**Background**

A builder of moulding equipment sells to packaging moulders who run small injection presses. Operators there still reach into the open mould, take out thin-walled parts and stack them by hand. The builder needs a side-entry take-out and stacking cell with a belt conveyor, to stand beside the press. It is a middle-priced product, and 100 are to be made a year.

**Goals**

- Take out a shot of up to 3 kg and stack up to 1 kg at a time, floor down, in stacks up to 200 mm high.
- Hold the mould open no longer than 3 s, and handle a shot every 15 s.
- Carry 40 kg of stacks on a belt at least 700 mm wide and no higher than 750 mm, with 1.3 m of it free beyond the cell's stand.
- Let a setter change to another mould in 15 minutes.

**Constraints**

- A shot is six shallow parts with 1 mm floors, in two rows of three: 105 mm apart along the row, 55 mm between rows.
- The centre of the parts lies 1,385 mm above the floor and 650 mm in front of the stand. The platens begin 400 mm in front of it. The mould opens 450 mm.
- While parts are being stacked, the press must be free to close.
- Floor space, with everything drawn back: 3.5 m along the press by 1.7 m. Height: 2.2 m. Mass: 700 kg.
- Supply: 400 V three-phase with neutral, 16 A, 3.6 kW connected; air at 0.6 MPa.
- The press connects through a 32-pin EUROMAP 12 plug. Emergency stops follow IEC 60204-1.
- People must be kept away from moving axes on every side, including where the stacks leave.
- Three-shift use in a warm hall with plastic dust.

**Design reasoning**

**What the mould asks for**

The tool must travel over a metre: from a rest position clear of the platens to parts 650 mm in front of the stand. It then moves sideways onto the parts, off again and out, all within 3 s. Stacking is slower and can go on after the mould has closed. The worst load case is the entry move with 3 kg on the tool. The second is the stacker's long arm with 1 kg at its end.

**Reaching in from a shallow floor**

A single-stage arm is the simplest choice. For 1,160 mm of tool travel, with guide blocks 295 mm apart, it needs 1,160 + 295 + 78 = 1,533 mm of rail. The drive and ends add about 240 mm, which breaks the 1.7 m limit. I therefore use two stages. The arm moves 580 mm into the press, and a belt inside it moves the tool carriage another 580 mm along the arm. One strand of that belt is clamped to a post on the slide and the other to the carriage, so the second stage needs no motor.

The price is inertia, because mass on the tool counts four times at the motor. With an estimated 25 kg for the arm and 10 kg for the tool, the drive feels 25 + 4 × 13 = 77 kg. A 1 kW servo, a 5:1 reducer and a 32-tooth, 8 mm pitch pulley give 366 N rated and 1,095 N peak. At 10 m/s² the drive needs 770 N, and a 540 mm move takes 2 × √(0.54/10) = 0.46 s.

The arm is two 8 mm aluminium sides, 159 mm deep just in front of the saddle. Fully out, it sees about 140 N m there. The section modulus is 2 × 8 × 159²/6 = 67,000 mm³, so the stress is about 2 N/mm². Strength does not set the depth.

**Onto the parts and off again**

The sideways move needs several positions: clear, on the parts and at the hand-over. An air cylinder gives two. The whole entry slide therefore rides on two rails 700 mm apart, driven over 150 mm by a 16 mm ball screw under the deck. A 400 W servo gives 448 N rated and 1,343 N peak.

Six 40 mm suction cups sit at the mould's pitches. At 60 kPa a cup holds 75 N straight on, and about 30 N in shear with a friction of 0.4. A 0.5 kg part pulls with 0.5 × 28 = 14 N at the drive's peak, or 15 N with its weight.

**A second, smaller machine for stacking**

A wrist on the take-out arm could turn and stack the parts, but its mass would count four times, and the arm has no vertical axis. A separate stacker is better. It has a 400 mm traverse, a 602 mm lift and a head that swings 90°. Its payload is 1 kg, so it takes the parts in three pairs, and each pair of cups on the tool has its own vacuum ejector.

For the third pair the arm stands 124 mm forward, with the plate's nose 278 mm in front of the base. That is still short of the platens. The arm-clear flag is 180 mm long so that the press keeps its "free" signal there.

The lift has a 400 W servo with a spring brake, because the load would otherwise fall without power. It gives 250 N against about 70 N of weight. A 32 mm air cylinder swings the head, since only the two end positions matter. It gives 8.5 N m at the ends, where 1 kg at 150 mm asks 1.5 N m.

**An L-shaped base with the belt in its corner**

Placing the conveyor in the inner corner of an L puts the stacker beside the belt and saves floor. The base is 100 mm square steel tube with a 3 mm wall under an 8 mm deck. A bolted profile frame would need every rail aligned by hand. On the weldment, the rail seats and screw pads are welded first and then milled with the frame. Hollow tube also keeps the mass down.

The conveyor stands on castors and rolls away for access. Its worm gear motor gives 24 N m, or 24/0.044 = 545 N at the belt. Stacks and belt together, 49 kg at a friction of 0.3, ask about 145 N.

**Making a hundred a year**

This volume suits laser-cut and folded sheet, milled plate and sawn stock profile, with no moulds or castings. The lower slide is the main exception. It is a 210 by 80 mm hollow extrusion with two rail grooves milled in one set-up. At 130 m a year it needs its own die, but it avoids a long welded box that would warp.

Guides, reducers, servos, belts and cups are bought. Blocks and bearings are sealed against the dust.

Five joints that must not creep are trued, then drilled and reamed through both pieces for dowels. Those pieces stay in pairs. The take-out plate is different: one dowel sits in a hole and the other in a slot, so any plate fits any arm.

**Stops, cables and air**

A stop first brakes all servo axes under control, which takes the entry axis 0.2 s. After 0.3 s the safety relay removes the torque, turns off the valves and lets the air out. They stay on until then, or the cups would let parts fly at up to 2 × 2.56 = 5.1 m/s. The head's air cylinder can't brake: it may swing on until the air is out, and the light curtain's distance must allow for that. Hydraulic shock absorbers stand 2 mm beyond the entry, traverse and strip ranges. The entry axis brings ½ × 77 × 2.56² = 252 J, plus its rotor's share, to a 400 J unit.

Cable chains feed the arm and the lift, and a corrugated conduit loops from the arm to the tool.

**Building and servicing**

The ball screw is hung under the deck before the slide goes on. The arm, telescope and tool follow, then the stacker, cabinet, guard and conveyor. On site the floor pads are anchored first, and their nuts are tightened once the base stands on them. Belts are tensioned by jack screws, except the telescope belt's tail end, which is set by hand in its slots. The cabinet slides into the base from the conveyor's side. Its cover faces that way too and comes off with screws.

**Check against the brief**

*Payloads:* the drives and cups carry 3 kg and 1 kg, as worked above; the guides and joints are to be tested at full load.

*Reach:* met. The cups' centre stands 1,385 mm high and reaches 732 mm in front of the base, against 650 mm.

*Mould opening:* not shown yet. Tool and arm take about 320 mm, or 365 mm with the conduit, which just reaches the platens' edge. With some 60 mm of approach that is 425 mm of the 450 mm, but the 60 mm is a guess. The buyer must give the parts' depth; if the approach needs over 85 mm, the conduit must move inward.

*Press free to close:* met, with the nose at 278 mm during the last hand-over and the platens at 400 mm.

*Mould-open time and cycle:* to be tested. Two entry moves take 0.9 s and the sideways moves about 0.4 s, which leaves 1.7 s for vacuum and ejection. Three stacking trips of about 3 s each fit in 15 s.

*Stacks:* met for 200 mm. With the lift 240 mm above its lower end, the cups already hang 233 mm above the belt, and 362 mm of travel are left.

*Belt:* met at 800 mm wide and 647 mm high, against 700 and 750 mm. Of the 1.5 m free beyond the base, the light curtain may take up 0.2 m at most; to be checked. If it needs more, the conveyor must be lengthened. The drive carries 40 kg; the sag of the 1.2 mm bed sheet is to be tested.

*Mould change:* to be tested. The take-out plate has four screws and push-in tubes; a new row pitch also needs another cup plate on the stacker's head, with two screws.

*Space:* as drawn, 3.13 by 1.54 m and 1.92 m high, within 3.5 by 1.7 m and 2.2 m. The fence is still to come, and 1.7 − 1.54 = 0.16 m of depth is left for it. Up to the platens it needs about 0.3 m beyond the arm's tip, so the limit is missed unless the buyer agrees not to count the fence.

*Mass:* the budget is 520 kg, and a sum over the pieces comes nearer 600 kg. Both are under 700 kg; to be weighed with the fence.

*Supply:* met. The motors' rated outputs total 2.4 kW and the 24 V supply adds 0.12 kW, but the losses of motors and drives come on top. At about 85% efficiency they make it 2.4/0.85 + 0.12 = 2.9 kW. A 1.5 kW entry servo and a 750 W lift servo would make it 3.25/0.85 + 0.12 = 3.9 kW, over the 3.6 kW allowed. Drives and belt draw 14 A in all, spread over three phases of 16 A, and the air unit works at 0.6 MPa.

*Press plug:* met by a EUROMAP 12 socket with 2 × 16 = 32 pins. *Stops:* two channels are provided; to be tested.

*Guarding:* missed. Polycarbonate walls close the outer sides, but the corner above the belt and the front towards the press are open. The line needs fences or light curtains there. The cell must bring them: a fence up to the press with an interlocked gate for the setter, and across the belt a light curtain, its distance worked out from the stopping times. Stacks may mute it only while the stacker stands still.

*Three shifts and dust:* to be tested. The cabinet fan blows inward through a filter, because it would otherwise draw dust over the drives. At about 5% of 2.6 kW the drives lose 130 W; the braking resistor adds up to 2 × 252/15 = 34 W and the rest some 40 W. To carry off 204 W at 10 K above the hall takes 204/(1,200 × 10) = 0.017 m³/s, or 61 m³/h. The 120 mm fan is bought for 80 m³/h behind its filter. The life of guides, belts and moving cables at 24 × 3,600/15 = 5,760 shots a day has yet to be worked out.

*Price:* not costed; the parts list must be priced before release.

These weak spots stay open:

- The base needs drilling at every site, which the buyer must allow. At the strip drive's peak, slide, arm and tool push back with up to 1,343 N. Without the conveyor, which I estimate at 100 kg and which stands on its own castors, loose pads would need a floor friction of 1,343/(420 × 9.81) = 0.33, more than a dusty floor surely gives. Each pad therefore has a 16 mm hole for an M12 floor anchor, and the six anchors come with the cell.
- The lift's blocks are 62 mm apart under a 570 mm overhang, so any play grows ninefold at the head. A wider spacing would cost stroke, so the blocks must be ordered with preload and the head's error worked out.
- The stacks all land in one lane, because the head cannot move across the belt. If one lane is too few for the buyer, the head needs a cross slide.
- The plate runs 350 mm past its first cups and reaches 1.1 m in front of the base, so the press needs free room beyond the mould. Without it, the plate must be shortened.
- The conduit rises to about 1.7 m and must be checked against the tie bars, and its loop lowered if they meet.

The model below doesn't have the fence, the gate, the light curtain and the six floor anchors yet, and they hold up its release.

design.py (build123d, millimetres) builds the pieces and their assembly, and ends with product, the parts list, where each made piece names the folder of its shop programs. Its other words: bodies: what moves as one, the first standing still; joins: how the copies of a body hold; joints: a tree, each at 0 in the pose drawn; loops: pins that close a linkage; couples: gears, screws, belts and cables; cables: drawn only; order: each copy with the way it comes from, and how far; show: about six seconds of the product at work; yearly: how many are made in a year; spec: the ratings, loads, sizes and flows of such a product; drives: what moves each axis; tools: tool points with their payload; unit: two parts of one bought reducer or screw; tolerances: datums, sizes and fits that matter, by piece. Part 1 of 6:

FILE: design.py
"""Side-entry take-out and stacking cell with belt conveyor, for an injection moulding press.

x runs along the conveyor and the press, -y into the mould, z up; the origin is on the floor under the base's near corner.
"""
import math
from collections import defaultdict, namedtuple
from functools import cache
from itertools import product as combinations

from build123d import *


# ---------------------------------------------------------------- Base
DECK_Z, DECK_T = 800, 8
DECK_BREAK = 0.5  # its rim is chamfered, above and below
UNDER_DECK = DECK_Z - DECK_T
BASE_X, BASE_Y = 780, 1350  # the long leg of the L
WING_X, WING_Y = -680, 870  # the short leg's end and inner side
TUBE, TUBE_R = 100, 6
TUBE_WALL = 3
LOW_RAIL_Z = 150
VENT_D = 6
FOOT, FOOT_T, FOOT_Z, FOOT_R, JACK_PITCH, SOCKET_D, SOCKET_DEPTH = 180, 20, 120, 6, 140, 16.5, 5
PAD_HOLE_D = 16  # for an M12 floor anchor, with room to shift the pad
BEARER, BEARER_R, BEARER_Y = 40, 5, (200, 700)
DRAIN_W, DRAIN_R = 84, 6  # each leg drains through its foot plate
SEAT_H, SEAT_BAR_T, LEDGE_H = 4, 8, 2.5  # rail seats and hanger pads: flat bar, welded to the deck and milled with the frame
SEAT_Z = DECK_Z + SEAT_H
RIB_H, RIB_T, RIB_OFFSET = 50, 6, 15  # under the strip rails
BUSH_D, LEAD_BUSH_D, BUSH_WALL, BUSH_BARB = 56, 14, 4, 0.8
BUSH_SPOTS, LEAD_HOLE = [(-320, 1200), (40, 1200)], (595, 278)

# ---------------------------------------------------------------- Slotted profile, series 40, slot 8
CELL, SLOT_W, LIP_T, SLOT_DEPTH, SLOT_ROOM, WEB_T, CORE_D, PROFILE_R = 40, 8.2, 4.3, 11.5, 20.4, 1.8, 6.8, 2

# ---------------------------------------------------------------- Guard
GUARD_Z = 1915
PANE_T, PANE_BITE, PANE_SEAT = 4, 11, 8.2  # a pane stands on the heads of the sill's screws
TEE_W, TEE_H, PLATE_T = 110, 70, 3
STRAP_REACH, STRAP_W = 90, 30

# ---------------------------------------------------------------- Profile rails to ISO 12090-1, with the holes of HGR20 and HGR15
Guide = namedtuple("Guide", "width height seat screw hole total block_w block_l gap across along tap")
GUIDE_20 = Guide(20, 17.5, 9, 5, 6, 30, 44, 77.5, 4.6, 32, 36, 6)
GUIDE_15 = Guide(15, 15, 9.7, 4, 4.5, 28, 34, 61.4, 4.3, 26, 26, 5)
RAIL_PITCH = 60

# ---------------------------------------------------------------- Servo motors and planetary reducers
Servo = namedtuple("Servo", "flange length spigot circle screw shaft shaft_l flange_t")
SERVO_400 = Servo(60, 115, 50, 70, 5, 14, 30, 7)
SERVO_400_BRAKE = Servo(60, 150, 50, 70, 5, 14, 30, 7)  # with its brake
SERVO_1000 = Servo(100, 160, 95, 115, 8, 19, 45, 10)
Reducer = namedtuple("Reducer", "body length spigot circle screw shaft shaft_l key ratio servo")
REDUCER_60 = Reducer(60, 85, 40, 52, 5, 14, 45, 5, 5, SERVO_400)
REDUCER_80 = Reducer(80, 130, 60, 70, 6, 20, 48, 6, 5, SERVO_400_BRAKE)
REDUCER_90 = Reducer(90, 125, 60, 80, 6, 22, 62, 6, 5, SERVO_1000)
SPIGOT_H, SPIGOT_PLAY = 3, 0.04
HUB_WALL, HUB_SETBACK, SLIT_W, SLIT_L, PINCH_SEAT = 10, 8, 1, 16, 3  # clamping hubs

# ---------------------------------------------------------------- Timing belts, HTD 8M and 5M; their teeth are left out
Belt = namedtuple("Belt", "pitch teeth outside width back flange clamp bearing ring_seat post")
BELT_8 = Belt(8, 32, 80, 30, 2.5, 88, 66, 6204, 26, 30)
BELT_5 = Belt(5, 30, 46.6, 20, 2, 54, 50, 6001, 16, 24)
FLANGE_T, BELT_PLAY = 2, 1
SMALL_BEARING, ROLLER_BEARING = (12, 28, 8), (20, 47, 14)  # 6001 or 7001, and 6204: bore, outside, width
BEARINGS = {6001: SMALL_BEARING, 6204: ROLLER_BEARING}
SEAT_GRIP, JOURNAL_GRIP = 0.02, 0.01  # seats P7, journals k5
POST_BORE, LEAD_IN, END_WASHER_D, END_WASHER_T = 8.5, 0.5, 28, 3
PILOT_D, PILOT_L, DOWEL_D, DOWEL_L = 14, 2, 6, 16
SLIDER_L, SLIDER_W, SLIDER_T, SLIDER_NOSE, SLIDER_PITCH, TAKE_UP, JACK_THREAD_L = 100, 30, 17, 60, 60, 8, 16
CLAMP_T, CLAMP_PITCH = 6, 30
STOP_W, STOP_T, STOP_H, STOP_AXIS, STOP_PITCH = 40, 20, 48, 36, 26
BUFFER_D, BUFFER_L, OVERRUN = 20, 25, 2
LONG_STOP_SIZE, LONG_STOP_HOLES, LARGE_BUFFER_D, LARGE_BUFFER_L = (70, 30, 52), (27, 59), 30, 40
Absorber = namedtuple("Absorber", "thread body reach stroke rod cap flats nut")  # reach: how far it stands out of its block
ABSORBER_25, ABSORBER_14 = Absorber(25, 90, 40, 25, 8, 22, 30, 7), Absorber(14, 65, 25, 12, 4, 12, 17, 5)
ENTRY_STOP_SIZE, ENTRY_STOP_HOLES = (50, 52, 54), (34, 38)
CHAIN_W, CHAIN_H, CHAIN_R, CHAIN_PITCH, CHAIN_WALL, CHAIN_OFFSET = 50, 28, 80, 35, 4, 40
CHAIN_END_L, CHAIN_END_T, CHAIN_PLAY, CHAIN_HOLES, CHAIN_INSET = 30, 6, 0.3, 24, 12  # the bracket at a chain's moving end
TAB_W, TAB_LEG, TAB_REACH, TAB_T = 60, 60, 68, 3
COVER_T = 2

# ---------------------------------------------------------------- Switches, their steel flags, and cable clamps
SENSOR_SIZE, SENSOR_PITCH, SENSOR_GAP = (30, 16, 18), 18, 3
FLAG_L, CLEAR_FLAG_L, FLAG_W, FLAG_T, DEEP_FLAG_T, FLAG_HOLES = 60, 180, 16, 8, 12, (10, 30)
CABLE_CLAMP_SIZE, CABLE_WINDOW = (52, 16, 14), (30, 10)

# ---------------------------------------------------------------- Strip axis: the lower slide moves along the press
STRIP_RANGE = (-135, 15)  # the slide clears the guard with its shock absorber pressed home
STRIP_RAIL_Y, STRIP_RAIL_END, STRIP_RAIL_L = (240, 940), 735, (720, 540)
STRIP_BLOCK_X = ((235, 600), (385, 600))
SHOE_X, SHOE_W, SHOE_T = (170, 340), 100, 16
SCREW_Y, SCREW_Z, SCREW_D, SCREW_LEAD = 600, 745, 16, 16
NUT_X, NUT_D, NUT_L, NUT_FLANGE, NUT_FLANGE_T, NUT_CIRCLE = 515, 32, 38, 53, 10, 42
BRACKET_W, BRACKET_HOLES, SHIM_T, STRIP_ABSORBER_PITCH, STRIP_ABSORBER_Z = 60, (40, 36), 1, 32, 780
FIXED_L, FLOAT_L, FLOAT_PLAY, HANGER_W, HANGER_PAD_W, MOTOR_PLATE_T = 40, 16, 0.02, 70, 80, 12
FIXED_X = NUT_X + STRIP_RANGE[0] - OVERRUN - ABSORBER_14.reach - FIXED_L
COVER_NIP = 0.1  # the thrust pair stands proud of its block, so that the cover clamps its outer rings
THRUST_X = FIXED_X - COVER_NIP
FLOAT_X = NUT_X + BRACKET_W + STRIP_RANGE[1] + OVERRUN + ABSORBER_14.reach
FLOAT_SHOULDER_X = FLOAT_X + (FLOAT_L - SMALL_BEARING[2]) / 2
STRIP_MOTOR_X = FIXED_X - 86
BEARING_COVER_W, BEARING_COVER_PITCH = 48, 36
COUPLING_D, COUPLING_L, COUPLING_X, SCREW_END_D = 34, 42, STRIP_MOTOR_X + 16, 10

# ---------------------------------------------------------------- Entry axis
ENTRY_RANGE = (-580, 20)  # as far as the rails go
ARM_X = 545  # middle of the slide and the arm
BEAM_W, BEAM_H, BEAM_Y = 210, 80, (-8, 1290)
BEAM_SKIN, BEAM_WEB, BEAM_CELL = 12, 6, 72
RAIL_GROOVE_W, RAIL_GROOVE_DEPTH = 22, 2  # milled seats; each rail lies against its groove's inner flank
BEAM_Z = SEAT_Z + GUIDE_20.total + SHOE_T
BEAM_TOP = BEAM_Z + BEAM_H
END_T, END_Z, END_TOP = 12, 818, 985
FRONT_HOLES = [(540, 964, 14), (508, 897, 14), (392, 830, 9), *((x, 830, 9) for x in (458, 504, 550))]  # x, z and diameter
ENTRY_GAUGE, ENTRY_RAIL_Y, ENTRY_RAIL_L, ENTRY_BLOCK_Y = 120, 10, 1080, (690, 985)
RAIL_GROOVE_PITCH = ENTRY_GAUGE - GUIDE_20.width + RAIL_GROOVE_W
ENTRY_BELT_X, ENTRY_BELT_Z, ENTRY_IDLER_Y, ENTRY_PULLEY_Y = 380, 897, 75, 1215
ANGLE_W, ANGLE_H, ANGLE_T, ANGLE_L, ANGLE_TOP = 110, 100, 12, 190, 948
ANGLE_HOLES, HOOD_Z = (35, 100, 165), 828
YOKE_Y, YOKE_W, YOKE_T, YOKE_RISE, YOKE_HOLES = 885, 90, 8, 100, (66, 50)
ENTRY_SENSOR_Y, SLIDE_CLAMP_SPOT = (1010, 850), (400, 1134)  # home, arm clear
TRAY_Y, TRAY_Z, ENTRY_CHAIN_Y = (290, 790), 868, (690, 770, 1020)  # the chain's bend, fixed end and moving end

# ---------------------------------------------------------------- Arm and telescope
ARM_W, ARM_T, ARM_TOP, ARM_TIP = 190, 8, 1200, -88
SADDLE_Y, SADDLE_T, NOTCH_W = (645, 1030), 15, 56
SADDLE_Z = BEAM_TOP - RAIL_GROOVE_DEPTH + GUIDE_20.total
ARM_OUTLINE = [(ARM_TIP, ARM_TOP), (ARM_TIP, 1128), (-62, 1104), (640, 1041), (640, SADDLE_Z), (1030, SADDLE_Z), (1183, ARM_TOP)]
ARM_HOLE_D, ARM_HOLE_Y, ARM_HOLE_Z, ARM_HOLE_PITCH, ARM_HOLES = 32, 148, 1146, 105, 6
BAR_W, BAR_H, BAR_END = 25, 30, 1130
TIE_D, TIE_Y = 16, (220, 580, 880)
BAR_SCREW_Y, SADDLE_DOWEL_Y = (-20, 100, 340, 460, 700, 1000), (735, 905)
TELESCOPE_Z, TELESCOPE_IDLER_Y = ARM_TOP - BAR_H / 2, (-20, 1060)
UPPER_GAUGE, UPPER_RAIL_Y, UPPER_RAIL_L, UPPER_BLOCK_Y = 150, -80, 900, (570, 700)
UPPER_OVERRUN = 25  # the carriage meets its own buffers only if its belt fails
TIP_TOP, TIP_BOTTOM, TIP_CHAMFER = 1226, 1134, 30
ANCHOR_Y, ANCHOR_W, ANCHOR_FOOT, ANCHOR_TOE, ANCHOR_HOLE_D, ANCHOR_HOLE_Z = (45, 145), 44, 12, 22, 10, 1023

# ---------------------------------------------------------------- Tool carriage and take-out plate
CARRIAGE_Y, CARRIAGE_T = (535, 750), 12
CARRIAGE_Z = ARM_TOP + GUIDE_15.total
CLAMP_Y = (660, 715)  # a toothed clamp for each end of the telescope belt
TOOL_BAR_X, TOOL_BAR_Y = (365, 640), 565  # it ends behind the plate's face, so that only the cups touch in the mould
TOOL_X, TOOL_T, TOOL_Y, TOOL_Z, TOOL_H = 360, 16, (-30, 760), 1385, 128
PORT_D, PORT_Y, PORT_PITCH, PORTS, ROW_PITCH, GROOVE_W, GROOVE_DEPTH, GROOVE_END = 22, 60, 105, 7, 55, 34, 6, 25
TOOL_EDGE_Z, SPARE_HOLE_Y = TOOL_Z - 54, (645, 667, 713, 735)
DOWEL_SLOT_L, DOWEL_SLOT_PLAY, DOWEL_SLOT_DEPTH, SLOT_VENT_D = 9, 0.03, 7, 5
CUP_D, CUP_L, CUP_STEM_D, CUP_Y = 40, 36, 12, [PORT_Y + PORT_PITCH * (k + 0.5) for k in range(2, 5)]  # for six thin-walled parts
PART_FLOOR, CUP_SQUEEZE = 1, 2
MOUNT_Y, MOUNT_W, MOUNT_H, MOUNT_T = (480, 820), 100, 160, 10
EJECTOR_SIZE, EJECTOR_PITCH, EJECTOR_Y, EJECTOR_Z = (70, 26, 20), 28, 525, 1466
CONDUIT_D, CONDUIT_R, CONDUIT_Y, CONDUIT_Z, CONDUIT_TOP = 30, 127, 710, (1488, 1165), 1690
CONDUIT_FOOT_Y, CONDUIT_BACK_Y, CONDUIT_KNEES = 515, 690, (1240, 1480)  # its foot stands within the tool's stroke: 870 long, of which 783 are needed
LUG_W, LUG_LEG, LUG_REACH, LUG_AXIS, GLAND_COLLAR_D = 70, 80, 68, 38, 35

# ---------------------------------------------------------------- Stacker traverse
TRAVERSE_RANGE = (-120, 280)
TRAVERSE_RAIL_Y, TRAVERSE_RAIL_X, TRAVERSE_RAIL_L, TRAVERSE_BLOCK_X = (905, 1070), -550, 660, (-335, -215)
TRAVERSE_BELT_Y, TRAVERSE_IDLER_X, TRAVERSE_PULLEY_X, DOG_X = 995, -490, 125, -240
TRAVERSE_BELT_Z = UNDER_DECK - STOP_AXIS
TRAVERSE_GUARD_X, TRAVERSE_GUARD_Y, TRAVERSE_GUARD_Z = (-578, 180), (972, 1064), (708, 786)

# ---------------------------------------------------------------- Column and lift
LIFT_RANGE, LIFT_OVERRUN = (-240, 362), 7  # as far as the rail goes
COLUMN_X, COLUMN_Y, COLUMN_TOP, COLUMN_T, COLUMN_BACK, CAP_T = (-330, -190), (930, 1030), 1728, 5, 80, 12
SOLE_X, SOLE_Y, SOLE_T = (-370, -180), (883, 1092), 12
SOLE_Z = SEAT_Z + GUIDE_15.total
COLUMN_HOLE_D, COLUMN_HOLE_X, COLUMN_HOLE_Z, COLUMN_HOLE_PITCH, COLUMN_HOLES = 22, -295, 893, 64, 7
COLUMN_SIDE_HOLES = [(1000, 1160, COLUMN_HOLE_D), (1000, 1225, COLUMN_HOLE_D), (1005, 1257, 9), (995, 1288, 11)]  # y, z and diameter
LIFT_X, LIFT_Z = -210, 1290  # middle of the cross arm
SPINE_W, SPINE_D, SPINE_Z, SPINE_WALL, SPINE_FRONT = 40, 60, (885, COLUMN_TOP), 6, 12
SPINE_DOWEL_Z = (985, 1635)
LEAD_CLIP_Y, LEAD_CLIP_Z = 908, (1102, 1381)
LIFT_RAIL_Z, LIFT_RAIL_L, LIFT_BLOCK_PITCH = 948, 780, 62
LIFT_BELT_X, LIFT_BELT_Y, LIFT_IDLER_Z, LIFT_PULLEY_Z = -285, 980, 912, 1773
LIFT_MOTOR_X, LIFT_PLATE_H, LIFT_PLATE_T, LINK_T = -250, 150, 12, 10
LINK_H, LINK_ROOT_L, LINK_ROOT_H, LINK_ROOT_R, LINK_SCREW_PITCHES = 80, 24, 124, 10, (LIFT_BLOCK_PITCH, 108)
SENSOR_Z = (1012, 1606, 1646)
LIFT_DOG_H, LIFT_FLAG_EAR, FLANGE_DOWEL_PITCH = 64, (14, 30), 100
BOX_X, BOX_Z = -510, (955, 1122)
NOTCH_R, NOTCH_REACH = 17, 34  # cable notches under the valve box
LOOP_X, LOOP_Y, LOOP_Z, LOOP_STEP, LOOP_CLAMP_X, LOOP_SCREW_X = (-500, -372), 1115, (962, 1030), 38, (-452, -398), (-488, -402)  # the bracket for the column's cable loop
OVER_SOLE_Z = SOLE_Z + SOLE_T + 12  # where the column's leads run
LIFT_CHAIN_Z = (1625, 1135, 1260)  # the chain's bend, fixed end and moving end

# ---------------------------------------------------------------- Cross arm and head
CROSS_TIP, CROSS_HOLE_D, CROSS_HOLE_Y, CROSS_STUD_Y = 228, 8, 736, 254
CROSS_CLAMP_Y, CROSS_LINES = (480, 620), (-12.5, -8, -3.5, 3, 10)
HEAD_Y, PIVOT_Z, HEAD_ANGLE, TILT_RANGE = 284, 1030, 45, (-45, 45)
CHEEK_W, CHEEK_T, CHEEK_GAP, CHEEK_NOSE, CHEEK_KNEE = 76, 10, 48, 22, 1075
HOSE_HOLE_D, HOSE_HOLE_X, HOSE_HOLE_Z = 8, -236, 1155
CRANK_R, TRUNNION_X, TRUNNION_Z, PIN_D, PIN_BUSH_D, STROKE = 35.2, 28, 1212, 10, 12, 50
LEVER_T, STEM_W, STEM_L, HUB_R, EYE_R = 16, 26, 85, 13, 10
CUP_PLATE_L, CUP_PLATE_W, CUP_PLATE_T, HEAD_CUP_L = 90, 50, 10, 55
CYLINDER_BORE, CYLINDER_BODY, CYLINDER_L, CYLINDER_EYE, ROD_D, REED_AT = 32, 45, 95, 14, 12, 60
PISTON_L = 24  # the ends of its stroke are the head's stops

# ---------------------------------------------------------------- Conveyor
CONVEYOR_Y, CONVEYOR_Z, ROLLER_X = 372, 603, (-2255, -55)
BAND_W, BAND_T, FRAME_GAP = 800, 2, 810
ROLLER_D, ROLLER_BORE, ROLLER_L, CROWN, CROWN_L = 84, 77, 806, 0.5, 200
HUB_D, HUB_L, HUB_INSET, HUB_GRIP = 79, 21, 3, 0.06  # each stub is pressed against the step of a bored seat
HOUSING_D, HOUSING_L, HOUSING_CIRCLE, STUB_SHOULDER = 76, 20, 61, 26
NOSE_R, NOSE_L, NOSE_T, NOSE_HOLE, NOSE_SCREWS, NOSE_TAKE_UP, FRAME_SETBACK = 50, 170, 12, 24, (105, 135), 15, 65
MEMBER_X, BED_T = (-2020, -1450, -860, -290), 1.2
GUIDE_X, GUIDE_H, GUIDE_T = (-2075, -265), 45, 3
LEG_X, LEG_Z, SLEEVE_Z, SLEEVE, SLEEVE_BORE = (-1785, -570), (200, 545), (100, 370), 64, 40.6
SADDLE_PLATE_W, SADDLE_PLATE_H, SADDLE_PLATE_T, LEG_PIVOT_Z, LEG_LOCK_Z = 125, 100, 4, 523, 483
UPPER_MEMBER_Z, BRACE_Z, HEIGHT_ROD_D, ROD_Z = 450, 240, 12, (65, 495)
CASTOR_D, CASTOR_W, CASTOR_TRAIL, CASTOR_STEM, PLUG_H = 75, 26, 32, 20, 40
GEARBOX, GEARBOX_PITCH, GEAR_MOTOR_L, KEY_W, KEY_L = 90, 70, 170, 6, 50
DRIVE_NOSE_HOLE, STUB_PROUD = 32, 1  # the hollow shaft floats on its key, clear of the end plate and of the stub's end washer
CONTROL_X, CONTROL_SIZE = -1040, (100, 80, 60)
BELT_STOP_X = -1950

# ---------------------------------------------------------------- Cabinet
CABINET_X, CABINET_Y, CABINET_Z = (422, 675), (105, 805), (250, 670)
SHELL_T, SHELL_LIP, CHASSIS_T, CHASSIS_GAP = 1.5, 24, 3, 10.5
DRIVE_ROW_Z, LANE_Z, DIN_ROW_Z, DIN_Y = 555, 440, 350, (335, 775)
BOARD_SIZE, BOARD_T, BOARD_INSET, BOARD_HOLE_D, BOARD_Y, STANDOFF_H = (150, 90), 1.6, 5, 3.2, 230, 10
BOARD_TERMINALS = [(x, 36) for x in (-54, -20, 18, 50)]  # supply, controller, tool, stacker
HAT_W, HAT_H = 35, 7.5  # top-hat rail to EN 60715
GLAND_D = 20
HAN_SPOT, HAN_FLANGE, HAN_HOLES, HAN_CUT = (515, 630), (102, 56), (92, 42), (74, 48)  # EUROMAP 12: a Han 32 A bulkhead housing
PLUGS, TERMINAL_ROWS = 6, (0.5, 0.38, 0.26, 0.14)
EARTH_LUG_T, EARTH_LUG_L, EARTH_LUG_D = 1, 18, 6

# ---------------------------------------------------------------- Screws
FINE_PITCH = {14: 1.5, 25: 1.5}
PITCH = {3: 0.5, 4: 0.7, 5: 0.8, 6: 1, 8: 1.25, 12: 1.75, 16: 2, **FINE_PITCH}
CLEARANCE = {3: 3.4, 4: 4.5, 5: 5.5, 6: 6.6, 8: 9, 12: 13.5, 16: 17.5}
CAP, BUTTON, FLAT, HEX, GRUB = "ISO4762", "ISO7380", "ISO10642", "ISO4017", "ISO4026"
HEADS = {  # across, high, key
    CAP: {3: (5.5, 3, 2.5), 4: (7, 4, 3), 5: (8.5, 5, 4), 6: (10, 6, 5), 8: (13, 8, 6)},
    BUTTON: {3: (5.7, 1.65, 2), 4: (7.6, 2.2, 2.5), 5: (9.5, 2.75, 3), 6: (10.5, 3.3, 4), 8: (14, 4.4, 5)},
    FLAT: {5: (11.2, 3.1, 3), 6: (13.44, 3.72, 4)},
    HEX: {6: (10, 4, 0), 8: (13, 5.3, 0), 16: (24, 10, 0)},
    GRUB: {4: (4, 0, 2), 5: (5, 0, 2.5)},
}
NUTS = {6: (10, 5.2), 12: (18, 10.8), 16: (24, 14.8)}  # ISO 4032: across flats, high
WASHERS = {6: (6.4, 12, 1.6), 8: (8.4, 16, 1.6)}  # ISO 7089: bore, outside, thick
CLINCH_HOLE, RIVET_NUT_HOLES, RIVET_NUT_L = 5.4, {5: 7, 6: 9}, 12  # for M4; by thread
DRILL_POINT = 0.3  # a 118 degree point is this many diameters long

# ---------------------------------------------------------------- Materials and finishes
WHITE, BLACK = "#eef0f6 paint", "#1c1d22 paint"
WHITE_STEEL, ZINC_STEEL = ("mild steel S235", WHITE), ("mild steel S235", "zinc steel")
WHITE_SHEET, BLACK_SHEET = ("steel DC01", WHITE), ("steel DC01", BLACK)
PLATE, WHITE_PLATE = ("aluminium 6061-T6", "aluminium"), ("aluminium 6061-T6", WHITE)
SECTION, WHITE_SECTION = ("aluminium 6063-T6", "aluminium"), ("aluminium 6063-T6", WHITE)
SHAFT = ("steel C45", "blackened steel")
PANE = ("PC", "#a8222b plastic")  # tinted and clear to look through

X, Y, Z = Vector(1, 0, 0), Vector(0, 1, 0), Vector(0, 0, 1)
CORNER, STANDING, HANGING = (Align.MIN,) * 3, (Align.CENTER, Align.CENTER, Align.MIN), (Align.CENTER, Align.CENTER, Align.MAX)


# ================================================================ Parts list: pieces, their copies and their screws
PIECES, BODIES, SCREW_SETS, DOWEL_SETS, JOINS, INSERTS = {}, defaultdict(list, frame=[]), [], [], [], defaultdict(list)
Bore = namedtuple("Bore", "kind at way d depth wall")  # kind: clear, sunk, sink, dimple, ream, tap or core; wall: the metal that it runs in


class Piece:
    """A line of the parts list: what it is made of or bought as, where its copies stand, and its drilled holes."""

    def __init__(self, name, entry):
        self.name, self.entry, self.places, self.names, self.holes, self.blank = name, entry, [], [], [], None
        PIECES[name] = self

    def place(self, where, body="frame"):
        self.places.append(where)
        self.names.append(f"{self.name}-{len(self.places)}")
        BODIES[body].append(self.names[-1])
        return self.names[-1]

    def fill(self, xs, ys, zs, body="frame"):
        """Stands a copy in this box, with the piece's origin at the box's lowest corner."""
        (self.x0, self.x1), (self.y0, self.y1), (self.z0, self.z1) = xs, ys, zs
        self.size = (self.x1 - self.x0, self.y1 - self.y0, self.z1 - self.z0)
        self.place(Pos(self.x0, self.y0, self.z0), body)
        return self

    def datum(self, plane):
        """A plane of the cell, as the piece sees it."""
        return Plane(self.places[0].inverse() * plane.location)

    def copies(self, shape):
        return [where * shape for where in self.places]


def made(name, stock):
    return Piece(name, {"folder": name.lower().replace(" ", "_").replace("-", "_"), "material": stock[0], "finish": stock[1]})


def bought(name, sold_as, finish, material, grams, **more):
    return Piece(name, {"bought": sold_as, "finish": finish, "material": material, "grams": grams, **more})


def standard(name, sold_as, **more):
    return PIECES.get(name) or Piece(name, {"bought": sold_as, **more})


def rivet_nut(d):
    return PIECES.get(f"Rivet nut M{d}") or bought(f"Rivet nut M{d}", f"flush rivet nut M{d}", "zinc steel", "steel", {5: 2, 6: 4}[d])


def stud(d, length, pitch=None):
    """The thread of a bought part that screws in along -z."""
    return [{"male": True, "d": d, "pitch": pitch or PITCH[d], "from": [0, 0, 0], "to": [0, 0, -length]}]


def facing(point, z, x=None):
    return Plane(origin=point, x_dir=x or (Y if abs(z.X) > 0.5 else X), z_dir=z).location


def spot(where, x=0, y=0, z=0):
    return (where * Pos(x, y, z)).position


def way_of(where, way=Z):
    return spot(where, *way) - where.position


def about(middle, span):
    return middle - span / 2, middle + span / 2


def grid(*axes):
    return [Vector(p) for p in combinations(*(a if isinstance(a, (tuple, list)) else [a] for a in axes))]


def ring(where, circle, z=0, count=4, start=45):
    return [spot(where * Rot(0, 0, start + 360 * k / count), circle / 2, 0, z) for k in range(count)]


def join(how, one, *others):
    JOINS.extend([one, other, how] for other in others)


class Screws:
    """A set of screws of one size. They point along `way` from their seats, pass `through` pieces, and hold in the piece `into`.

    sunk: how deep the heads sit. slot: (grip, along) for slot nuts in a profile. kind: a bought part with a stud, in place of a screw.
    Thin walls carry a nut. clinch: how far from the seats the sheet's far face lies. rivet: how far the tube's face lies.
    """

    def __init__(self, d, length, way, seats, body="frame", through=(), into=None, head=CAP, sunk=0, slot=None, washer=False, kind=None, clinch=None, rivet=None, along=None):
        self.d, self.length, self.way, self.seats, self.head, self.sunk = d, length, way, [Vector(s) for s in seats], head, sunk
        self.through, self.into, self.washers, self.nuts = through, into, [], []
        if washer:
            self.washers = [standard(f"Washer M{d}", f"ISO7089 M{d}").place(facing(s, -way), body) for s in self.seats]
            self.seats = [s - way * WASHERS[d][2] for s in self.seats]
        if slot:
            nut = PIECES.get(f"Slot nut M{d}") or bought(f"Slot nut M{d}", f"slot nut with a sprung ball and earthing ribs, slot 8, M{d}", "zinc steel", "steel", 14)
            self.nuts = [nut.place(facing(s + way * (slot[0] + LIP_T), -way, slot[1]), body) for s in self.seats]
        self.insert_hole = CLINCH_HOLE if clinch else RIVET_NUT_HOLES[d] if rivet else None
        for seat in self.seats if self.insert_hole else []:
            host = min(zip(into.places, into.names), key=lambda copy: (copy[0].position - seat).length)[1]
            name = (standard("Clinch nut", "CLINCH M4") if clinch else rivet_nut(d)).place(facing(seat + way * (clinch or rivet), way), body)
            INSERTS[host].append((name, way if clinch else -way))
            join("press" if clinch else "crimp", name, host)
        word = {CAP: "Cap screw", BUTTON: "Button screw", FLAT: "Sunk screw", HEX: "Bolt", GRUB: "Set screw"}[head]
        kind = kind or standard(f"{word} M{d}x{length}", f"{head} M{d}x{length}", **({"finish": "zinc steel"} if head in (BUTTON, FLAT) else {}))
        self.names = [kind.place(facing(s, -way, along), body) for s in self.seats]
        SCREW_SETS.append(self)


def dowels(spots, way, tight, loose, body, reach=DOWEL_L / 2, slotted=False):
    """Dowels that are pressed into `tight`, and reach from the joint at `spots` along `way` into `loose`, where the last may meet a slot. Gives their names."""
    pins = [DOWEL.place(facing(p + way * (reach - DOWEL_L), way), body) for p in spots]
    join("press", tight.names[0], *pins)
    DOWEL_SETS.extend([(tight, spots, -way), (loose, spots[:-1] if slotted else spots, way)])
    return pins


def rail_seat(piece, guide, x, y, length):
    """Welds a rail's seat to the deck."""
    piece.size = (length, 2 * guide.width, SEAT_H + LEDGE_H)
    join("weld", piece.place(Pos(x, y - guide.width, DECK_Z)), DECK.names[0])  # MAG, stitched on both sides
    return piece


def rail_holes(guide, length):
    """The screws' seats along a rail."""
    return [Vector(RAIL_PITCH * (k + 0.5), 0, guide.seat) for k in range(length // RAIL_PITCH)]


def guideway(rail, block, guide, start, along, up, length, stations, host, body, rider, seat=None):
    """A rail screwed to its host, with a block at each station. Gives the rail's and the blocks' names, its screws, and the seats of the blocks' holes."""
    where = facing(start, up, along)
    seats = [spot(where, *p) for p in rail_holes(guide, length)]
    screws = Screws(guide.screw, 20, -up, seats, body, through=[rail, seat], into=host, sunk=guide.height - guide.seat)
    blocks = [where * Pos(s, 0, 0) for s in stations]
    taps = [spot(b, *p) for b in blocks for p in grid(about(0, guide.along), about(0, guide.across), guide.total)]
    return Track(rail.place(where, body), [block.place(b, rider) for b in blocks], screws, taps, along, up, length)


def drive_set(name, reducer, belt, where, reach, plate, body, grams, turn=0, metal="aluminium"):
    """Servo motor, planetary reducer and toothed pulley. `where` is the reducer's face, z along its shaft; the belt runs `reach` in front of it."""
    servo, out, rotor_body, pulley_body = reducer.servo, way_of(where), f"{name.lower()} rotor", f"{name.lower()} pulley"
    gear = f"planetary reducer {reducer.body} mm, {reducer.ratio}:1"
    case, hub = bought(f"{name} reducer", gear, "black paint" if reducer is REDUCER_90 else "aluminium", "steel", grams[0]), bought(f"{name} reducer input", gear, "steel", "steel", grams[1])
    shaft = bought(f"{name} reducer output", gear, "steel", "steel", grams[2])
    wheel = bought(f"{name} pulley", f"timing pulley HTD {belt.pitch}M, {belt.teeth} teeth, bore {reducer.shaft} with keyway", metal, metal, grams[3])
    motor, rotor = servo_motor(name, servo, where * Pos(0, 0, -reducer.length) * Rot(0, 0, turn), body, rotor_body)
    case.place(where, body), hub.place(where, rotor_body), shaft.place(where, pulley_body), wheel.place(where * Pos(0, 0, reach), pulley_body)
    join("clamp", hub.names[0], rotor.names[0])
    pinch = pinch_screws(where, servo.shaft, [HUB_SETBACK + SLIT_L / 2 - reducer.length], hub, rotor_body)
    face = Screws(reducer.screw, 20, -out, ring(where, reducer.circle, MOTOR_PLATE_T), body, through=[plate], into=case)
    back = Screws(servo.screw, 16 if servo.screw < 6 else 20, out, ring(where, servo.circle, -reducer.length - servo.flange_t), body, through=[motor], into=case)
    grub = Screws(5, 8, -way_of(where, X), [spot(where, reducer.shaft / 2 + reducer.key / 2 - 1 + 8, 0, reach)], pulley_body, into=wheel, head=GRUB)
    return DriveSet(case, hub, shaft, wheel, motor, rotor, face, back, grub, pinch, where, out)


def pinch_screws(where, shaft, heights, hub, body):
    """Screws across the slits of a clamping hub."""
    return Screws(4, 12, way_of(where, Y), [spot(where, shaft / 2 + 4.5, -PINCH_SEAT, z) for z in heights], body, into=hub)


def servo_motor(name, servo, where, body, rotor_body):
    sold_as, finish, grams = {
        SERVO_400: ("AC servo motor 400 W 230 V 2.6 A, 17-bit absolute encoder", "black paint", (1000, 250)),
        SERVO_400_BRAKE: ("AC servo motor 400 W 230 V 2.6 A, 17-bit absolute encoder, 24 V spring brake", "#5c676c paint", (1350, 350)),
        SERVO_1000: ("AC servo motor 1000 W 230 V 6 A, 17-bit absolute encoder", "black paint", (3300, 800))}[servo]
    motor, rotor = bought(f"{name} motor", sold_as, finish, "steel", grams[0]), bought(f"{name} rotor", sold_as, "steel", "steel", grams[1])
    motor.place(where, body), rotor.place(where, rotor_body)
    return motor, rotor


def bearing(size, where, outer_body, inner_body):
    """A sealed ball bearing, standing on `where`: the names of its outer and inner ring."""
    return tuple(standard(f"Bearing {size} {side}", f"BEARING {size}").place(where, body) for side, body in (("outer", outer_body), ("inner", inner_body)))


def idler_set(name, wheel, post, belt, where, shoulder, body, host, host_t):
    """A flanged idler on two bearings and a post, on a slider that takes up the belt. `where` is on the host's face: z along the post, x toward the belt."""
    out, width = way_of(where), belt.width + 2 * (BELT_PLAY + FLANGE_T)
    foot, seat = where * Pos(0, 0, SLIDER_T), where * Pos(0, 0, SLIDER_T + shoulder)
    names = SLIDER.place(where, body), post.place(foot, body), wheel.place(seat, name)
    bearings = [bearing(belt.bearing, seat * Pos(0, 0, z), name, body) for z in (0, width - BEARINGS[belt.bearing][2])]
    for outer, inner in bearings:
        join("press", outer, names[2]), join("press", inner, names[1])
    large = belt is BELT_8
    bolt = Screws(8, 5 * ((round(shoulder) + width + SLIDER_T + 1) // 5), -out, [spot(seat, z=width + END_WASHER_T * large)], body, into=SLIDER, washer=not large)  # 15 N m
    if large:
        bolt.washers = [END_WASHER.place(seat * Pos(0, 0, width), body)]
    locks = Screws(6, max(5 * round((host_t + 13) / 5), 16), out, [spot(where, x, 0, -host_t) for x in about(0, SLIDER_PITCH)], body, into=SLIDER, washer=True)
    return IdlerSet(name, *names, bearings, bolt, locks, where, out, host)


def stop_block(piece, where, host, body, length=55):
    """A block that stands on `where`, with its tapped hole along x."""
    seats = [spot(where, STOP_T / 2, y, STOP_H) for y in about(0, STOP_PITCH)]
    return Stop(piece.place(where, body), Screws(6, length, -way_of(where), seats, body, through=[piece], into=host), where)


def long_stop(where, host, body):
    """A block for a large buffer, with its screws in line with the blow."""
    seats = [spot(where, x, 0, LONG_STOP_SIZE[2]) for x in LONG_STOP_HOLES]
    return Stop(LONG_STOP.place(where, body), Screws(8, 65, -way_of(where), seats, body, through=[LONG_STOP], into=host), where)


def buffer_on(stop, body):
    return Screws(6, 10, way_of(stop.where, X), [spot(stop.where, 0, 0, STOP_AXIS)], body, kind=BUFFER)


def large_buffer(where, host, body):
    return Screws(8, 10, way_of(where, X), [spot(where, 0, 0, STOP_AXIS)], body, into=host, kind=LARGE_BUFFER)


def absorber(name, size, joules, grams):
    """A shock absorber for emergency stops; its rod is drawn run out, in one with its body and nut."""
    sold_as = f"hydraulic shock absorber M{size.thread}x{PITCH[size.thread]} with lock nut, stroke {size.stroke} mm, {joules} J in an emergency stop"
    return bought(name, sold_as, "blackened steel", "steel", grams, threads=stud(size.thread, size.body - size.nut))


def absorber_in(host, where, piece, size, body):
    return Screws(size.thread, size.body - size.nut, way_of(where, X), [spot(where, 0, 0, STOP_AXIS)], body, into=host, kind=piece)


def belt_clamp(piece, belt, where, host, body, host_t=0, sunk=0):
    """A toothed plate on the belt's inner side at `where`: z away from the belt, x along it. With host_t, its screws come through the host."""
    seats = [spot(where, *p) for p in grid(about(0, CLAMP_PITCH), about(0, belt.width + 10), -belt.back - host_t if host_t else CLAMP_T)]
    if host_t:
        return piece.place(where, body), Screws(4, 2 * round((belt.back + host_t + CLAMP_T) / 2), way_of(where), seats, body, through=[host], into=piece, sunk=sunk)
    return piece.place(where, body), Screws(4, 16, -way_of(where), seats, body, through=[piece], into=host, head=BUTTON)


def switch(where, host, body="frame"):
    """A proximity switch that stands on its host: its name and its screws."""
    sunk = HEADS[CAP][3][1] + 0.2
    seats = [spot(where, x, 0, SENSOR_SIZE[2] - sunk) for x in about(0, SENSOR_PITCH)]
    return SENSOR.place(where, body), Screws(3, 20, -way_of(where), seats, body, through=[SENSOR], into=host, sunk=sunk)


def flag(piece, end, along, host, body):
    """A steel flag under its host, 2 to 4 mm over its switch, which senses to 8."""
    where, t = facing(end, -Z, along), DEEP_FLAG_T if piece is DEEP_FLAG else FLAG_T
    return piece.place(where, body), Screws(5, t + 8, Z, [spot(where, x, 0, t) for x in FLAG_HOLES], body, through=[piece], into=host, head=FLAT)


def cable_clamp(where, body, **held):
    seats = [spot(where, x, 0, CABLE_CLAMP_SIZE[2]) for x in about(0, CELL)]
    return CABLE_CLAMP.place(where, body), Screws(4, 20 if "clinch" in held else 25, -way_of(where), seats, body, through=[CABLE_CLAMP], **held)


Track = namedtuple("Track", "rail blocks screws taps along up length")
DriveSet = namedtuple("DriveSet", "case hub shaft wheel motor rotor face back grub pinch where out")
IdlerSet = namedtuple("IdlerSet", "name slider post wheel bearings bolt locks where out host")
Stop = namedtuple("Stop", "name screws where")

# ================================================================ Pieces that several axes share
SLIDER = made("Idler slider", PLATE)
IDLER, ENTRY_IDLER = made("Idler", PLATE), made("Entry idler", PLATE)
SHORT_POST, LONG_POST, ENTRY_POST = made("Short idler post", SHAFT), made("Long idler post", SHAFT), made("Entry idler post", SHAFT)
STOP, LONG_STOP = (made(n, ("aluminium 6061-T6", "black anodised aluminium")) for n in ("Stop block", "Long stop"))
DOWEL = standard("Dowel", f"ISO2338 {DOWEL_D}x{DOWEL_L}")
CHAIN_TAB = made("Chain tab", BLACK_SHEET)
BUFFER = bought("Buffer", "urethane buffer 20 x 25, M6 stud", "black rubber", "rubber", 10, threads=stud(6, 10))
LARGE_BUFFER = bought("Large buffer", "urethane buffer 30 x 40, M8 stud", "black rubber", "rubber", 35, threads=stud(8, 10))
CLAMP_5 = bought("Belt clamp", "toothed clamp plate HTD 5M-20", "aluminium", "aluminium", 28)
TAPPED_CLAMP_5 = bought("Carriage belt clamp", "toothed clamp plate HTD 5M-20, tapped", "aluminium", "aluminium", 28)
CLAMP_8 = bought("Entry belt clamp", "toothed clamp plate HTD 8M-30, tapped", "aluminium", "aluminium", 36)
SENSOR = bought("Proximity switch", "inductive proximity switch 24 V PNP, 8 mm", "black plastic", "PBT", 15)
FLAG, DEEP_FLAG, CLEAR_FLAG = made("Home flag", ZINC_STEEL), made("Deep home flag", ZINC_STEEL), made("Arm-clear flag", ZINC_STEEL)
CABLE_CLAMP = bought("Cable clamp", "strain relief clamp 30 x 10 with a foam jaw", "black plastic", "PA6", 9)
END_WASHER = bought("Shaft end washer", "shaft end washer 28 x 9 x 3", "zinc steel", "steel", 12)
CUP = bought("Suction cup", "bellows suction cup 40 mm NBR, hollow M5 stud", "black rubber", "rubber NBR", 14, threads=stud(5, 4))
HEAD_CUP = bought("Head cup", "bellows suction cup 40 mm silicone on a long stem, hollow M5 stud", "white plastic", "silicone", 19, threads=stud(5, 4))
FITTING = bought("Tube fitting", "push-in tee fitting 6 mm, M5", "black plastic", "PBT", 4, threads=stud(5, 4))
GUIDEWAY_20, GUIDEWAY_15 = "linear guide HGH20CA", "linear guide HGH15CA"
BLOCK_20, BLOCK_15 = bought("Runner block 20", GUIDEWAY_20, "steel", "steel", 300), bought("Runner block 15", GUIDEWAY_15, "steel", "steel", 180)

# ================================================================ Base: a weldment of square tube under one deck plate
DECK = made("Deck", WHITE_STEEL).fill((WING_X, BASE_X), (0, BASE_Y), (UNDER_DECK, DECK_Z))
LEG, FOOT_PLATE, PAD = made("Base leg", WHITE_STEEL), made("Foot plate", WHITE_STEEL), made("Floor pad", WHITE_STEEL)
LEG_H = UNDER_DECK - FOOT_Z - FOOT_T
LEG_SPOTS = [Vector(x + dx * TUBE / 2, y + dy * TUBE / 2) for x, y, dx, dy in
             ((0, 0, 1, 1), (BASE_X, 0, -1, 1), (BASE_X, BASE_Y, -1, -1), (WING_X, BASE_Y, 1, -1), (WING_X, WING_Y, 1, 1), (0, WING_Y, 1, 1))]
for leg in LEG_SPOTS:
    join("weld", LEG.place(facing(leg + Z * (FOOT_Z + FOOT_T), Z, X if leg.X > TUBE else -X)), FOOT_PLATE.place(Pos(leg + Z * FOOT_Z)), DECK.names[0])  # MAG fillets
    PAD.place(Pos(leg))
BASE_RAILS = {}  # by length
for k, leg in enumerate(LEG_SPOTS):
    run = LEG_SPOTS[(k + 1) % len(LEG_SPOTS)] - leg
    length = round(run.length - TUBE)
    rail = BASE_RAILS[length] = BASE_RAILS.get(length) or made(f"Base rail {length}", WHITE_STEEL)
    for z in (LOW_RAIL_Z + TUBE / 2, UNDER_DECK - TUBE / 2):
        join("weld", rail.place(facing(leg + run.normalized() * TUBE / 2 + Z * z, run.normalized(), Z)), LEG.names[k], LEG.names[(k + 1) % len(LEG_SPOTS)])
    join("weld", DECK.names[0], rail.names[-1])
BEARER_TUBE = made("Cabinet bearer", WHITE_STEEL)
for y in BEARER_Y:
    join("weld", BEARER_TUBE.place(facing((TUBE, y, CABINET_Z[0] - BEARER / 2), X, Z)), BASE_RAILS[WING_Y - TUBE].names[0], BASE_RAILS[BASE_Y - 2 * TUBE].names[0])
SKIRT = made("End skirt", WHITE_SHEET).fill((WING_X + TUBE_R, WING_X + TUBE_R + COVER_T), (WING_Y + TUBE, BASE_Y - TUBE), (LOW_RAIL_Z + TUBE, UNDER_DECK - TUBE))
join("weld", SKIRT.names[0], LEG.names[3], LEG.names[4])  # stitched
RIB = made("Deck rib", WHITE_STEEL)
for y, end in zip(STRIP_RAIL_Y, (BASE_RAILS[WING_Y - TUBE].names[1], LEG.names[5])):
    join("weld", RIB.place(Pos(TUBE, y + RIB_OFFSET, UNDER_DECK)), DECK.names[0], end, BASE_RAILS[BASE_Y - 2 * TUBE].names[1])
JACK_SPOTS = [leg + p for leg in LEG_SPOTS for p in grid(about(0, JACK_PITCH), about(0, JACK_PITCH), 0)]
JACKS = Screws(16, 130, -Z, [p + Z * (FOOT_T - SOCKET_DEPTH + 130) for p in JACK_SPOTS], into=FOOT_PLATE, head=HEX)
NUT_16 = standard("Nut M16", "ISO4032 M16")
JACK_NUTS = [NUT_16.place(facing(p + Z * FOOT_Z, -Z)) for p in JACK_SPOTS]
PAD_NUTS = [NUT_16.place(Pos(p + Z * FOOT_T)) for p in JACK_SPOTS]
BUSH = bought("Cable bush", "rubber cable bush 56 mm", "black rubber", "rubber", 14)
for p in BUSH_SPOTS:
    join("snap", BUSH.place(Pos(*p, DECK_Z)), DECK.names[0])
LEAD_BUSH = bought("Lead bush", "rubber cable bush 14 mm", "black rubber", "rubber", 2)
join("snap", LEAD_BUSH.place(Pos(*LEAD_HOLE, DECK_Z)), DECK.names[0])
REAR_RAIL_Z = UNDER_DECK - TUBE / 2
AIR_UNIT = bought("Air unit", "filter-regulator G1/4 with gauge and pressure switch, 0.6 MPa", "aluminium", "aluminium", 450)
DUMP_VALVE = bought("Dump valve", "3/2 soft-start and exhaust valve G1/4, 24 V 3 W, with a lockable shut-off", "aluminium", "aluminium", 380)
STOP_BUTTON = bought("Emergency stop", "emergency stop button in a box, two NC contacts, 24 V", "yellow plastic", "PC", 200)
REAR_PARTS = (AIR_UNIT, DUMP_VALVE, STOP_BUTTON)
for piece, x in zip(REAR_PARTS, (-300, -410, 500)):
    piece.place(facing((x, BASE_Y, REAR_RAIL_Z), Y, -X))
REAR_SCREWS = [Screws(5, 16, -Y, [spot(p.places[0], x, 0, 4) for x in about(0, 90)], through=[p], into=BASE_RAILS[BASE_X - WING_X - 2 * TUBE], rivet=4) for p in REAR_PARTS]

# ================================================================ Guard: three framed walls and a tie
POST_H = GUARD_Z - DECK_Z
WALL_POST, END_POST, MID_POST = made("Wall post", SECTION), made("End post", SECTION), made("Middle post", SECTION)
TEE = made("Tee plate", PLATE)
CLIP = bought("Pane clip", "panel clip for slot 8, 4 mm pane", "white plastic", "PA6", 1)
Wall = namedtuple("Wall", "where length cells sill head pane pane_size posts middle clips feet ends tee")

def wall(name, start, along, length, cells):
    """A guard wall from `start`, with the cell on its left. Its head rail is `cells` high; the long walls have a middle post."""
    where, inner = facing(start, Z, along), length - 2 * CELL
    sill, head, pane, post = made(f"{name} sill", SECTION), made(f"{name} head rail", SECTION), made(f"{name} pane", PANE), WALL_POST if cells == 2 else END_POST
    sill.place(where * facing((CELL, 0, CELL / 2), X, Y)), head.place(where * facing((CELL, 0, POST_H - cells * CELL / 2), X, Y))
    posts = [post.place(where * Pos(x, 0, 0) * Rot(0, 0, turn)) for x, turn in ((CELL / 2, 0), (length - CELL / 2, 180))]
    bay = (inner - (cells - 1) * CELL) / cells
    size, clips = (bay + 2 * PANE_BITE, POST_H - (cells + 1) * CELL + PANE_SEAT + PANE_BITE), []
    for x in (CELL + k * (bay + CELL) for k in range(cells)):
        pane.place(where * facing((x - PANE_BITE, SLOT_W / 2, CELL - PANE_SEAT), -Y, X))
        for edge, way in [((x + bay / 2, CELL), Z), ((x + bay / 2, POST_H - cells * CELL), -Z)] + [((x + side * bay, z), X * (1 - 2 * side)) for side in (0, 1) for z in (CELL + 80, POST_H - cells * CELL - 80)]:
            clips.append((CLIP.place(where * facing((edge[0], SLOT_W / 2 - PANE_T, edge[1]), way, -Y)), way_of(where, way)))
            upright = posts[0] if edge[0] < 2 * CELL else posts[1] if edge[0] > length - 2 * CELL else f"{MID_POST.name}-{len(MID_POST.names) + 1}"
            join("snap", clips[-1][0], sill.names[0] if way.Z > 0 else head.names[0] if way.Z < 0 else upright)
    feet = Screws(6, 35, -Z, [spot(where, CELL + inner * f, 0, CELL - SLOT_DEPTH) for f in ((0.1, 0.35, 0.65, 0.9) if cells == 2 else (0.2, 0.8))], through=[sill], into=DECK, head=BUTTON, sunk=SLOT_DEPTH)
    ends = [Screws(8, 45, along * way, [spot(where, x, 0, z) for z in heights], through=[post], into=rail, sunk=SLOT_DEPTH)
            for rail, heights in ((sill, [CELL / 2]), (head, [POST_H - CELL * (k + 0.5) for k in range(cells)])) for x, way in ((SLOT_DEPTH, 1), (length - SLOT_DEPTH, -1))]
    middle = tee = None
    if cells == 2:
        middle = MID_POST.place(where * Pos(length / 2, 0, CELL)), Screws(8, 45, Z, [spot(where, length / 2, 0, SLOT_DEPTH)], through=[sill], into=MID_POST, sunk=SLOT_DEPTH)
        face, inward = where * facing((length / 2, CELL / 2, POST_H - 2 * CELL), Y, -X), way_of(where, Y)
        tee = (TEE.place(face), Screws(6, 12, -inward, [spot(face, x, CELL / 2, PLATE_T) for x in about(0, TEE_W - 30)], through=[TEE], slot=(PLATE_T, along)),
               Screws(6, 12, -inward, [spot(face, 0, -CELL / 2, PLATE_T)], through=[TEE], slot=(PLATE_T, Z)))
    return Wall(where, length, cells, sill, head, pane, size, posts, middle, clips, feet, ends, tee)


SIDE_WALL = wall("Side", (BASE_X - CELL / 2, 0, DECK_Z), Y, BASE_Y - CELL, 2)
REAR_WALL = wall("Rear", (BASE_X - CELL, BASE_Y - CELL / 2, DECK_Z), -X, BASE_X - WING_X - 2 * CELL, 2)
END_WALL = wall("End", (WING_X + CELL / 2, BASE_Y, DECK_Z), -Y, BASE_Y - WING_Y, 1)
END_WALL.pane.entry["finish"] = "#641a1f plastic"
GUARD_TIE, GUARD_TIE_L = made("Guard tie", SECTION), BASE_X - WING_X - 2 * CELL
GUARD_TIE.place(facing((WING_X + CELL, WING_Y + CELL / 2, GUARD_Z - CELL / 2), X))
TIE_SCREW = Screws(8, 45, -X, [(BASE_X - SLOT_DEPTH, WING_Y + CELL / 2, GUARD_Z - CELL / 2)], through=[SIDE_WALL.head], into=GUARD_TIE, sunk=SLOT_DEPTH)
STRAP, STRAP_SCREWS = made("Corner strap", PLATE), []
for x, y, first, second in ((BASE_X - CELL / 2, BASE_Y - CELL / 2, -X, -Y), (WING_X + CELL / 2, BASE_Y - CELL / 2, X, -Y), (WING_X + CELL / 2, WING_Y + CELL / 2, X, Y)):
    corner = Vector(x, y, GUARD_Z)
    STRAP.place(facing(corner + (first + second) * STRAP_REACH / 2, Z, (first - second).normalized()))
    STRAP_SCREWS += [Screws(6, 12, -Z, [corner + way * STRAP_REACH + Z * PLATE_T], through=[STRAP], head=BUTTON, slot=(PLATE_T, way)) for way in (first, second)]

# ================================================================ Strip axis
BEAM = made("Lower slide", WHITE_SECTION).fill(about(ARM_X, BEAM_W), BEAM_Y, (BEAM_Z, BEAM_TOP), "slide")
STRIP_RAILS = [bought(f"{n} strip rail", GUIDEWAY_20, "steel", "steel", round(2.2 * l)) for n, l in zip(("Near", "Far"), STRIP_RAIL_L)]
STRIP_SEATS = [rail_seat(made(f"{n} rail seat", WHITE_STEEL), GUIDE_20, STRIP_RAIL_END - l, y, l) for n, l, y in zip(("Near", "Far"), STRIP_RAIL_L, STRIP_RAIL_Y)]
STRIP_TRACKS = [guideway(rail, BLOCK_20, GUIDE_20, (STRIP_RAIL_END - l, y, SEAT_Z), X, Z, l, [x - STRIP_RAIL_END + l for x in xs], DECK, "frame", "slide", seat)
                for rail, seat, l, y, xs in zip(STRIP_RAILS, STRIP_SEATS, STRIP_RAIL_L, STRIP_RAIL_Y, STRIP_BLOCK_X)]
SHOES = [made(f"{n} shoe", WHITE_PLATE).fill((x, BEAM.x1), about(y, SHOE_W), (BEAM_Z - SHOE_T, BEAM_Z), "slide") for n, x, y in zip(("Near", "Far"), SHOE_X, STRIP_RAIL_Y)]
SHOE_SCREWS = [Screws(5, 16, -Z, [p + Z * (SHOE_T - 5.5) for p in t.taps], "slide", through=[shoe], sunk=5.5) for shoe, t in zip(SHOES, STRIP_TRACKS)]
BEAM_SCREWS = [Screws(8, 95, -Z, grid(about(ARM_X, 44), about(y, 50), BEAM_TOP), "slide", through=[BEAM], into=shoe) for shoe, y in zip(SHOES, STRIP_RAIL_Y)]
BEAM_DOWELS = [dowels(grid(ARM_X, y, BEAM_Z), Z, shoe, BEAM, "slide") for shoe, y in zip(SHOES, STRIP_RAIL_Y)]
# The ball screw hangs under the deck from two milled pads; its hangers are trued to the nut in their clearance holes, and a shim sets the nut's height
SCREW_AXIS = facing((0, SCREW_Y, SCREW_Z), X, Y)
HANGER_Z = (SCREW_Z - HANGER_W / 2, UNDER_DECK - SEAT_H)
FIXED_BLOCK = made("Fixed bearing block", PLATE).fill((FIXED_X, FIXED_X + FIXED_L), about(SCREW_Y, HANGER_W), HANGER_Z)
FLOAT_BLOCK = made("Floating bearing block", PLATE).fill((FLOAT_X, FLOAT_X + FLOAT_L), about(SCREW_Y, HANGER_W), HANGER_Z)
STRIP_PLATE = made("Strip motor plate", PLATE).fill((STRIP_MOTOR_X, STRIP_MOTOR_X + MOTOR_PLATE_T), about(SCREW_Y, HANGER_W), HANGER_Z)
FIXED_PAD, FLOAT_PAD = (made(n, WHITE_STEEL).fill((x0 - SEAT_H, x1 + SEAT_H), about(SCREW_Y, HANGER_PAD_W), (HANGER_Z[1], UNDER_DECK))
                        for n, x0, x1 in (("Fixed hanger pad", STRIP_PLATE.x0, FIXED_BLOCK.x1), ("Floating hanger pad", FLOAT_BLOCK.x0, FLOAT_BLOCK.x1)))
join("weld", DECK.names[0], FIXED_PAD.names[0], FLOAT_PAD.names[0])
HANGER_SCREWS = [Screws(6, 25, -Z, grid([(p.x0 + p.x1) / 2 + x for x in xs], about(SCREW_Y, pitch), DECK_Z), through=[DECK, pad], into=p, head=BUTTON)
                 for p, pad, xs, pitch in ((FIXED_BLOCK, FIXED_PAD, about(0, 24), 50), (FLOAT_BLOCK, FLOAT_PAD, [0], 50), (STRIP_PLATE, FIXED_PAD, [0], 32))]
NUT_BRACKET = made("Nut bracket", PLATE).fill((NUT_X, NUT_X + BRACKET_W), about(SCREW_Y, BRACKET_W), (SCREW_Z - 28, BEAM_Z - SHIM_T), "slide")
SHIM = made("Nut shim", ("stainless steel 304", "steel")).fill((NUT_BRACKET.x0, NUT_BRACKET.x1), about(SCREW_Y, BRACKET_W), (NUT_BRACKET.z1, BEAM_Z), "slide")
NUT_BRACKET_SCREWS = Screws(6, 95, -Z, grid(about(NUT_X + BRACKET_W / 2, BRACKET_HOLES[0]), about(SCREW_Y, BRACKET_HOLES[1]), BEAM_TOP), "slide", through=[BEAM, SHIM], into=NUT_BRACKET)
SCREW_SET = "ball screw 16 x 16 with flanged nut and wipers"
BALL_SCREW = bought("Ball screw", SCREW_SET, "steel", "steel", 510, threads=[{"male": True, "d": 12, "pitch": 1, "from": [0, 0, FIXED_X - 16 - COUPLING_X], "to": [0, 0, THRUST_X - COUPLING_X]}])
BALL_NUT = bought("Ball nut", SCREW_SET, "steel", "steel", 300)
BALL_SCREW.place(SCREW_AXIS * Pos(0, 0, COUPLING_X), "screw"), BALL_NUT.place(SCREW_AXIS * Pos(0, 0, NUT_X), "slide")
BALL_NUT_SCREWS = Screws(4, 20, X, ring(SCREW_AXIS, NUT_CIRCLE, NUT_X - NUT_FLANGE_T), "slide", through=[BALL_NUT], into=NUT_BRACKET, head=BUTTON)
THRUST_PAIR = "sealed angular contact ball bearing 7001 A 2RS, one of a matched pair"  # back to back; the lock nut preloads them
THRUST_OUTER, THRUST_INNER = bought("Bearing 7001 outer", THRUST_PAIR, "steel", "steel", 14), bought("Bearing 7001 inner", THRUST_PAIR, "steel", "steel", 7)
THRUST_SPOTS = [SCREW_AXIS * Pos(0, 0, x) for x in (THRUST_X, THRUST_X + SMALL_BEARING[2])]
SCREW_BEARINGS = [*((THRUST_OUTER.place(p), THRUST_INNER.place(p, "screw")) for p in THRUST_SPOTS), bearing(6001, SCREW_AXIS * Pos(0, 0, FLOAT_SHOULDER_X), "frame", "screw")]
join("press", BALL_SCREW.names[0], *[inner for _, inner in SCREW_BEARINGS])  # the outer rings slide into their bores: the cover clamps the pair's, and the third floats
BEARING_COVER = made("Bearing cover", PLATE).fill((THRUST_X - PLATE_T, THRUST_X), about(SCREW_Y, BEARING_COVER_W), about(SCREW_Z, BEARING_COVER_W))
BEARING_COVER_SCREWS = Screws(4, 12, X, grid(BEARING_COVER.x0, about(SCREW_Y, BEARING_COVER_PITCH), about(SCREW_Z, BEARING_COVER_PITCH)), through=[BEARING_COVER], into=FIXED_BLOCK)
LOCK_NUT = bought("Lock nut", "bearing lock nut M12x1 with brass-tipped set screw", "blackened steel", "steel", 10, threads=[{"male": False, "d": 12, "pitch": 1, "from": [0, 0, 0], "to": [0, 0, 10]}])
LOCK_NUT.place(SCREW_AXIS * Pos(0, 0, THRUST_X - 10), "screw")
COUPLING = bought("Coupling", "clamping disc coupling 14 / 10", "aluminium", "aluminium", 70)
COUPLING.place(SCREW_AXIS * Pos(0, 0, COUPLING_X), "screw")
STRIP_MOTOR, STRIP_ROTOR = servo_motor("Strip", SERVO_400, SCREW_AXIS * Pos(0, 0, STRIP_MOTOR_X), "frame", "screw")
join("clamp", COUPLING.names[0], STRIP_ROTOR.names[0], BALL_SCREW.names[0])
